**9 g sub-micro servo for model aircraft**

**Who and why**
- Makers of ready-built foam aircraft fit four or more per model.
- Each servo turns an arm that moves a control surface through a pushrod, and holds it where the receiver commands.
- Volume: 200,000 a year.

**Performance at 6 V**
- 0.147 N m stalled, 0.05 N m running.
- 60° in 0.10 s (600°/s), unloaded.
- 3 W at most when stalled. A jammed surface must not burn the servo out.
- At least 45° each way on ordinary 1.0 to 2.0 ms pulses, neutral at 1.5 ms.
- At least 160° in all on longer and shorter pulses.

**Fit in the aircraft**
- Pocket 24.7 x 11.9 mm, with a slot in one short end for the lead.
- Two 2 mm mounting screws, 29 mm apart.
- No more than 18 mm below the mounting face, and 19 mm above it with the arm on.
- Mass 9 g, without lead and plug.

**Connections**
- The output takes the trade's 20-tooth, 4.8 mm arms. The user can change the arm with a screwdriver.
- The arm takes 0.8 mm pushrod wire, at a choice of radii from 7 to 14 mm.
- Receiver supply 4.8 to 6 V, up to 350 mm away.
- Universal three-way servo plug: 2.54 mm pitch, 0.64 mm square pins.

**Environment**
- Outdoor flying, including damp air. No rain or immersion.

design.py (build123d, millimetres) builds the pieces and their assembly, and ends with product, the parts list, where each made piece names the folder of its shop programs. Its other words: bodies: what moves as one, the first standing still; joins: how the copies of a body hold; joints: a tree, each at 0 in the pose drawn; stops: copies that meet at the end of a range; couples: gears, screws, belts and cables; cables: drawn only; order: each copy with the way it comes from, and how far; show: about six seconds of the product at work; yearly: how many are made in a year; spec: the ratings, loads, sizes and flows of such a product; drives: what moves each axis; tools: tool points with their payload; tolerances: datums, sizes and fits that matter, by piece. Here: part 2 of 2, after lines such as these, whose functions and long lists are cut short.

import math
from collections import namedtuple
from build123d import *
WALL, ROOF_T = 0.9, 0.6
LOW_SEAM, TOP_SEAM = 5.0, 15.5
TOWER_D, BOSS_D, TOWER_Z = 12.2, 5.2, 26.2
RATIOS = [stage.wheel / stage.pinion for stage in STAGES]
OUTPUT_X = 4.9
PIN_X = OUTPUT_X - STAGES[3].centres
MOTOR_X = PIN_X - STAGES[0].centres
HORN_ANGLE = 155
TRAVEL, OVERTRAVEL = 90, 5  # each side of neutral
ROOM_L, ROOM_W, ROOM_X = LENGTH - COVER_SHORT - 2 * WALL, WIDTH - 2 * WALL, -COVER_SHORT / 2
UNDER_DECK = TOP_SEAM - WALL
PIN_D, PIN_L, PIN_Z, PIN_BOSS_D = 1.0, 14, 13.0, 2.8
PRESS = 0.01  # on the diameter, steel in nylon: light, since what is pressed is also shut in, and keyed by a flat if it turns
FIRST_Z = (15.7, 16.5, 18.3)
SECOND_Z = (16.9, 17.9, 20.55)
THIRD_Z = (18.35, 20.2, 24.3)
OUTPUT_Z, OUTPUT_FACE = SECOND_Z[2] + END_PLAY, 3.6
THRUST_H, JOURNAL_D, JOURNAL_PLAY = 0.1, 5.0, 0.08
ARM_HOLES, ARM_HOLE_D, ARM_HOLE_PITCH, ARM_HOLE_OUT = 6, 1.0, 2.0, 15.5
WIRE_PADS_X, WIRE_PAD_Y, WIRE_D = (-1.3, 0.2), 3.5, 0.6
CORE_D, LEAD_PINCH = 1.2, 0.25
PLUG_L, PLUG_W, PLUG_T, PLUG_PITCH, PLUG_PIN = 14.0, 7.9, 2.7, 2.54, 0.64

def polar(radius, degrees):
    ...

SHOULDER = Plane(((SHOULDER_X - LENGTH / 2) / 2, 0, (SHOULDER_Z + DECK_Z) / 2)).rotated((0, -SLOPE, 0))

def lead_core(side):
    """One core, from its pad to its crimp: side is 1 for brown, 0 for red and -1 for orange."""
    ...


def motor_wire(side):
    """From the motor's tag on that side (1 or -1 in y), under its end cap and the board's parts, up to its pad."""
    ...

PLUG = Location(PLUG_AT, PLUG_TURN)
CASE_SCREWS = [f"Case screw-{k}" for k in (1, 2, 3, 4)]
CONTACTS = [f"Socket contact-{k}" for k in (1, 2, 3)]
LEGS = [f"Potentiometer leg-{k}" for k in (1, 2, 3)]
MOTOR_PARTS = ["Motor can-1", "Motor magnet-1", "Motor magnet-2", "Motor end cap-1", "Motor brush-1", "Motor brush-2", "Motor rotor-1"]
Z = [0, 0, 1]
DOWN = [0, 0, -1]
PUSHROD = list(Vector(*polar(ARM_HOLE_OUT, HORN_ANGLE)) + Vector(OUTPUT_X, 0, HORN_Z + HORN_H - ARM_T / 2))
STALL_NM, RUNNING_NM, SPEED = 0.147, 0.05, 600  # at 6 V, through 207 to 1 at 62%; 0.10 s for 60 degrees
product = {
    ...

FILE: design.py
    "joins": [
        ["Motor pinion-1", "Motor rotor-1", "press"],
        ["Motor can-1", "Middle case-1", "glue"],
        ["Potentiometer-1", "Middle case-1", "snap"],
        *[["Control board-1", leg, "solder"] for leg in LEGS],
        ["Gear pin-1", "Middle case-1", "press"],
        ["Output gear-1", "Potentiometer shaft-1", "press"],
        ["Horn-1", "Output gear-1", "press"],  # a push fit on the spline that the screw holds and a hand pulls off
        ["Label-1", "Top case-1", "glue"],  # self-adhesive
        *[[contact, "Plug housing-1", "snap"] for contact in CONTACTS],
    ],
    "joints": [
        # The range is the controller's; the lug meets the top case 5 degrees further on
        {"name": "output", "type": "hinge", "on": "case", "moves": "output", "at": [OUTPUT_X, 0, TOWER_Z], "axis": Z, "range": [-TRAVEL, TRAVEL]},
        {"name": "third gear", "type": "hinge", "on": "case", "moves": "third gear", "at": [PIN_X, 0, THIRD_Z[1]], "axis": Z},
        # It runs on the potentiometer's shaft, which turns with the output
        {"name": "second gear", "type": "hinge", "on": "case", "moves": "second gear", "at": [OUTPUT_X, 0, SECOND_Z[1]], "axis": Z},
        {"name": "first gear", "type": "hinge", "on": "case", "moves": "first gear", "at": [PIN_X, 0, FIRST_Z[1]], "axis": Z},
        {"name": "rotor", "type": "hinge", "on": "case", "moves": "rotor", "at": [MOTOR_X, 0, UNDER_DECK], "axis": Z},
    ],
    "stops": [{"joint": "output", "at": way * (TRAVEL + OVERTRAVEL), "between": ["Output gear-1", "Top case-1"]} for way in (-1, 1)],
    # The motor drives the train; the meshes are listed from the output back
    "couples": [
        {"follows": "third gear", "drive": "output", "ratio": -RATIOS[3], "between": ["Third gear-1", "Output gear-1"]},
        {"follows": "second gear", "drive": "third gear", "ratio": -RATIOS[2], "between": ["Second gear-1", "Third gear-1"]},
        {"follows": "first gear", "drive": "second gear", "ratio": -RATIOS[1], "between": ["First gear-1", "Second gear-1"]},
        {"follows": "rotor", "drive": "first gear", "ratio": -RATIOS[0], "between": ["Motor pinion-1", "First gear-1"]},
    ],
    "drives": [{"joint": "output", "by": ["Motor can-1", "Motor rotor-1"], "rated": RUNNING_NM, "peak": STALL_NM, "speed": SPEED, "brake": False}],
    "tools": [{"on": "Horn-1", "at": PUSHROD, "payload_kg": 0.33}],  # a pushrod's force across the arm at the running torque, not a weight
    # Supply: 4.8 to 6 V from the receiver, 0.5 A stalled and 0.9 A as it reverses, over the red and brown cores (28 AWG) and 3 A contacts to J1 on the board.
    # 3.3 V rail: regulator U3, 10 mA, for the controller U1, the bridge's logic and the potentiometer.
    # Motor: H-bridge U2 (1.8 A), over two 30 AWG wires from M1 to its tags; U1 cuts the drive to a third after 2 s of stall.
    # The red wire, from OUT1, goes to the tag that turns the pinion, and so the horn, anticlockwise from above.
    # Potentiometer: three legs soldered through the board, wiper to U1; the track's anticlockwise end is the leg on +y, at ground.
    # Command: the orange core, through a series resistor to U1. There is no brake, fan or stop button; without pulses the bridge lets go.
    "cables": [{"d": CORE_D, "finish": f"{colour} plastic", "through": lead_core(side)} for side, colour in ((1, "#7d4034"), (0, "#dc3222"), (-1, "#f68a26"))]
              + [{"d": WIRE_D, "finish": f"{colour} plastic", "through": motor_wire(side)} for side, colour in ((1, "red"), (-1, "black"))],
    "order": [
        {"put": ["Middle case-1"]},
        {"group": "motor", "steps": [{"put": MOTOR_PARTS}, {"put": ["Motor pinion-1"], "from": Z, "travel": 4}]},
        {"put": ["@motor"], "from": DOWN, "travel": 16},
        {"put": ["Potentiometer-1", *LEGS, "Potentiometer shaft-1"], "from": DOWN, "travel": 22},
        {"put": ["Gear pin-1"], "from": Z, "travel": 12},
        {"put": ["First gear-1"], "from": Z, "travel": 13},
        {"put": ["Second gear-1"], "from": Z, "travel": 12},
        {"put": ["Third gear-1"], "from": Z, "travel": 10},
        # An anvil backs the sensor shaft's lower end for this press, so the board goes in afterwards
        {"put": ["Output gear-1"], "from": Z, "travel": 8},
        # The lead comes with its plug on; it is soldered to the board first, and laid in its notch before the cover
        {"put": ["Plug housing-1"], "from": Z, "travel": 20},
        {"put": CONTACTS, "from": list(-Plane(PLUG).x_dir), "travel": PLUG_L},
        {"put": ["Control board-1"], "from": DOWN, "travel": 5},
        # Teeth and shafts get a film of grease first, which is no piece here
        {"put": ["Top case-1"], "from": Z, "travel": 16},
        {"put": ["Bottom cover-1"], "from": DOWN, "travel": 6},
        {"put": CASE_SCREWS, "from": DOWN, "travel": 20},
        {"put": ["Label-1"], "from": list(SHOULDER.z_dir), "travel": 5},
        {"put": ["Horn-1"], "from": Z, "travel": 5},
        {"put": ["Horn screw-1"], "from": Z, "travel": 7},
    ],
    "show": [
        {"move": {"output": TRAVEL}, "seconds": 1.2},
        {"move": {"output": -TRAVEL}, "seconds": 2},
        {"move": {"output": 40}, "seconds": 1},
        {"move": {"output": -40}, "seconds": 0.9},
        {"move": {"output": 0}, "seconds": 0.9},
    ],
    # The shaft centres set the mesh of the fine teeth
    "tolerances": {
        "Middle case": {"datums": [[0, ROOM_W / 2, TOP_SEAM], [PIN_X + (PIN_D - PRESS) / 2, 0, (PIN_Z + UNDER_DECK) / 2]],
                        "features": [{"at": [x, 0, TOP_SEAM - WALL / 3], "position": 0.1} for x in (MOTOR_X, OUTPUT_X)]},
        # Bore and journal share the bearing's play, so that no pair binds
        "Top case": {"features": [{"at": [OUTPUT_X, 0, TOWER_Z], "size": [-JOURNAL_PLAY / 2, JOURNAL_PLAY / 2]}]},
        "Output gear": {"features": [{"at": [JOURNAL_D / 2, 0, TOWER_Z - OUTPUT_Z], "size": [-JOURNAL_PLAY / 2, JOURNAL_PLAY / 2]}]},
    },
    "spec": {
        "grams": 9,
        "volts": 6,
        "watts": 3,  # stalled
        "loads": [{"joint": "output", "newton_metres": STALL_NM},
                  {"on": "Horn-1", "newtons": STALL_NM * 1000 / ARM_HOLE_OUT, "way": [*polar(1, HORN_ANGLE + 90), 0], "at": PUSHROD}],
    },
}
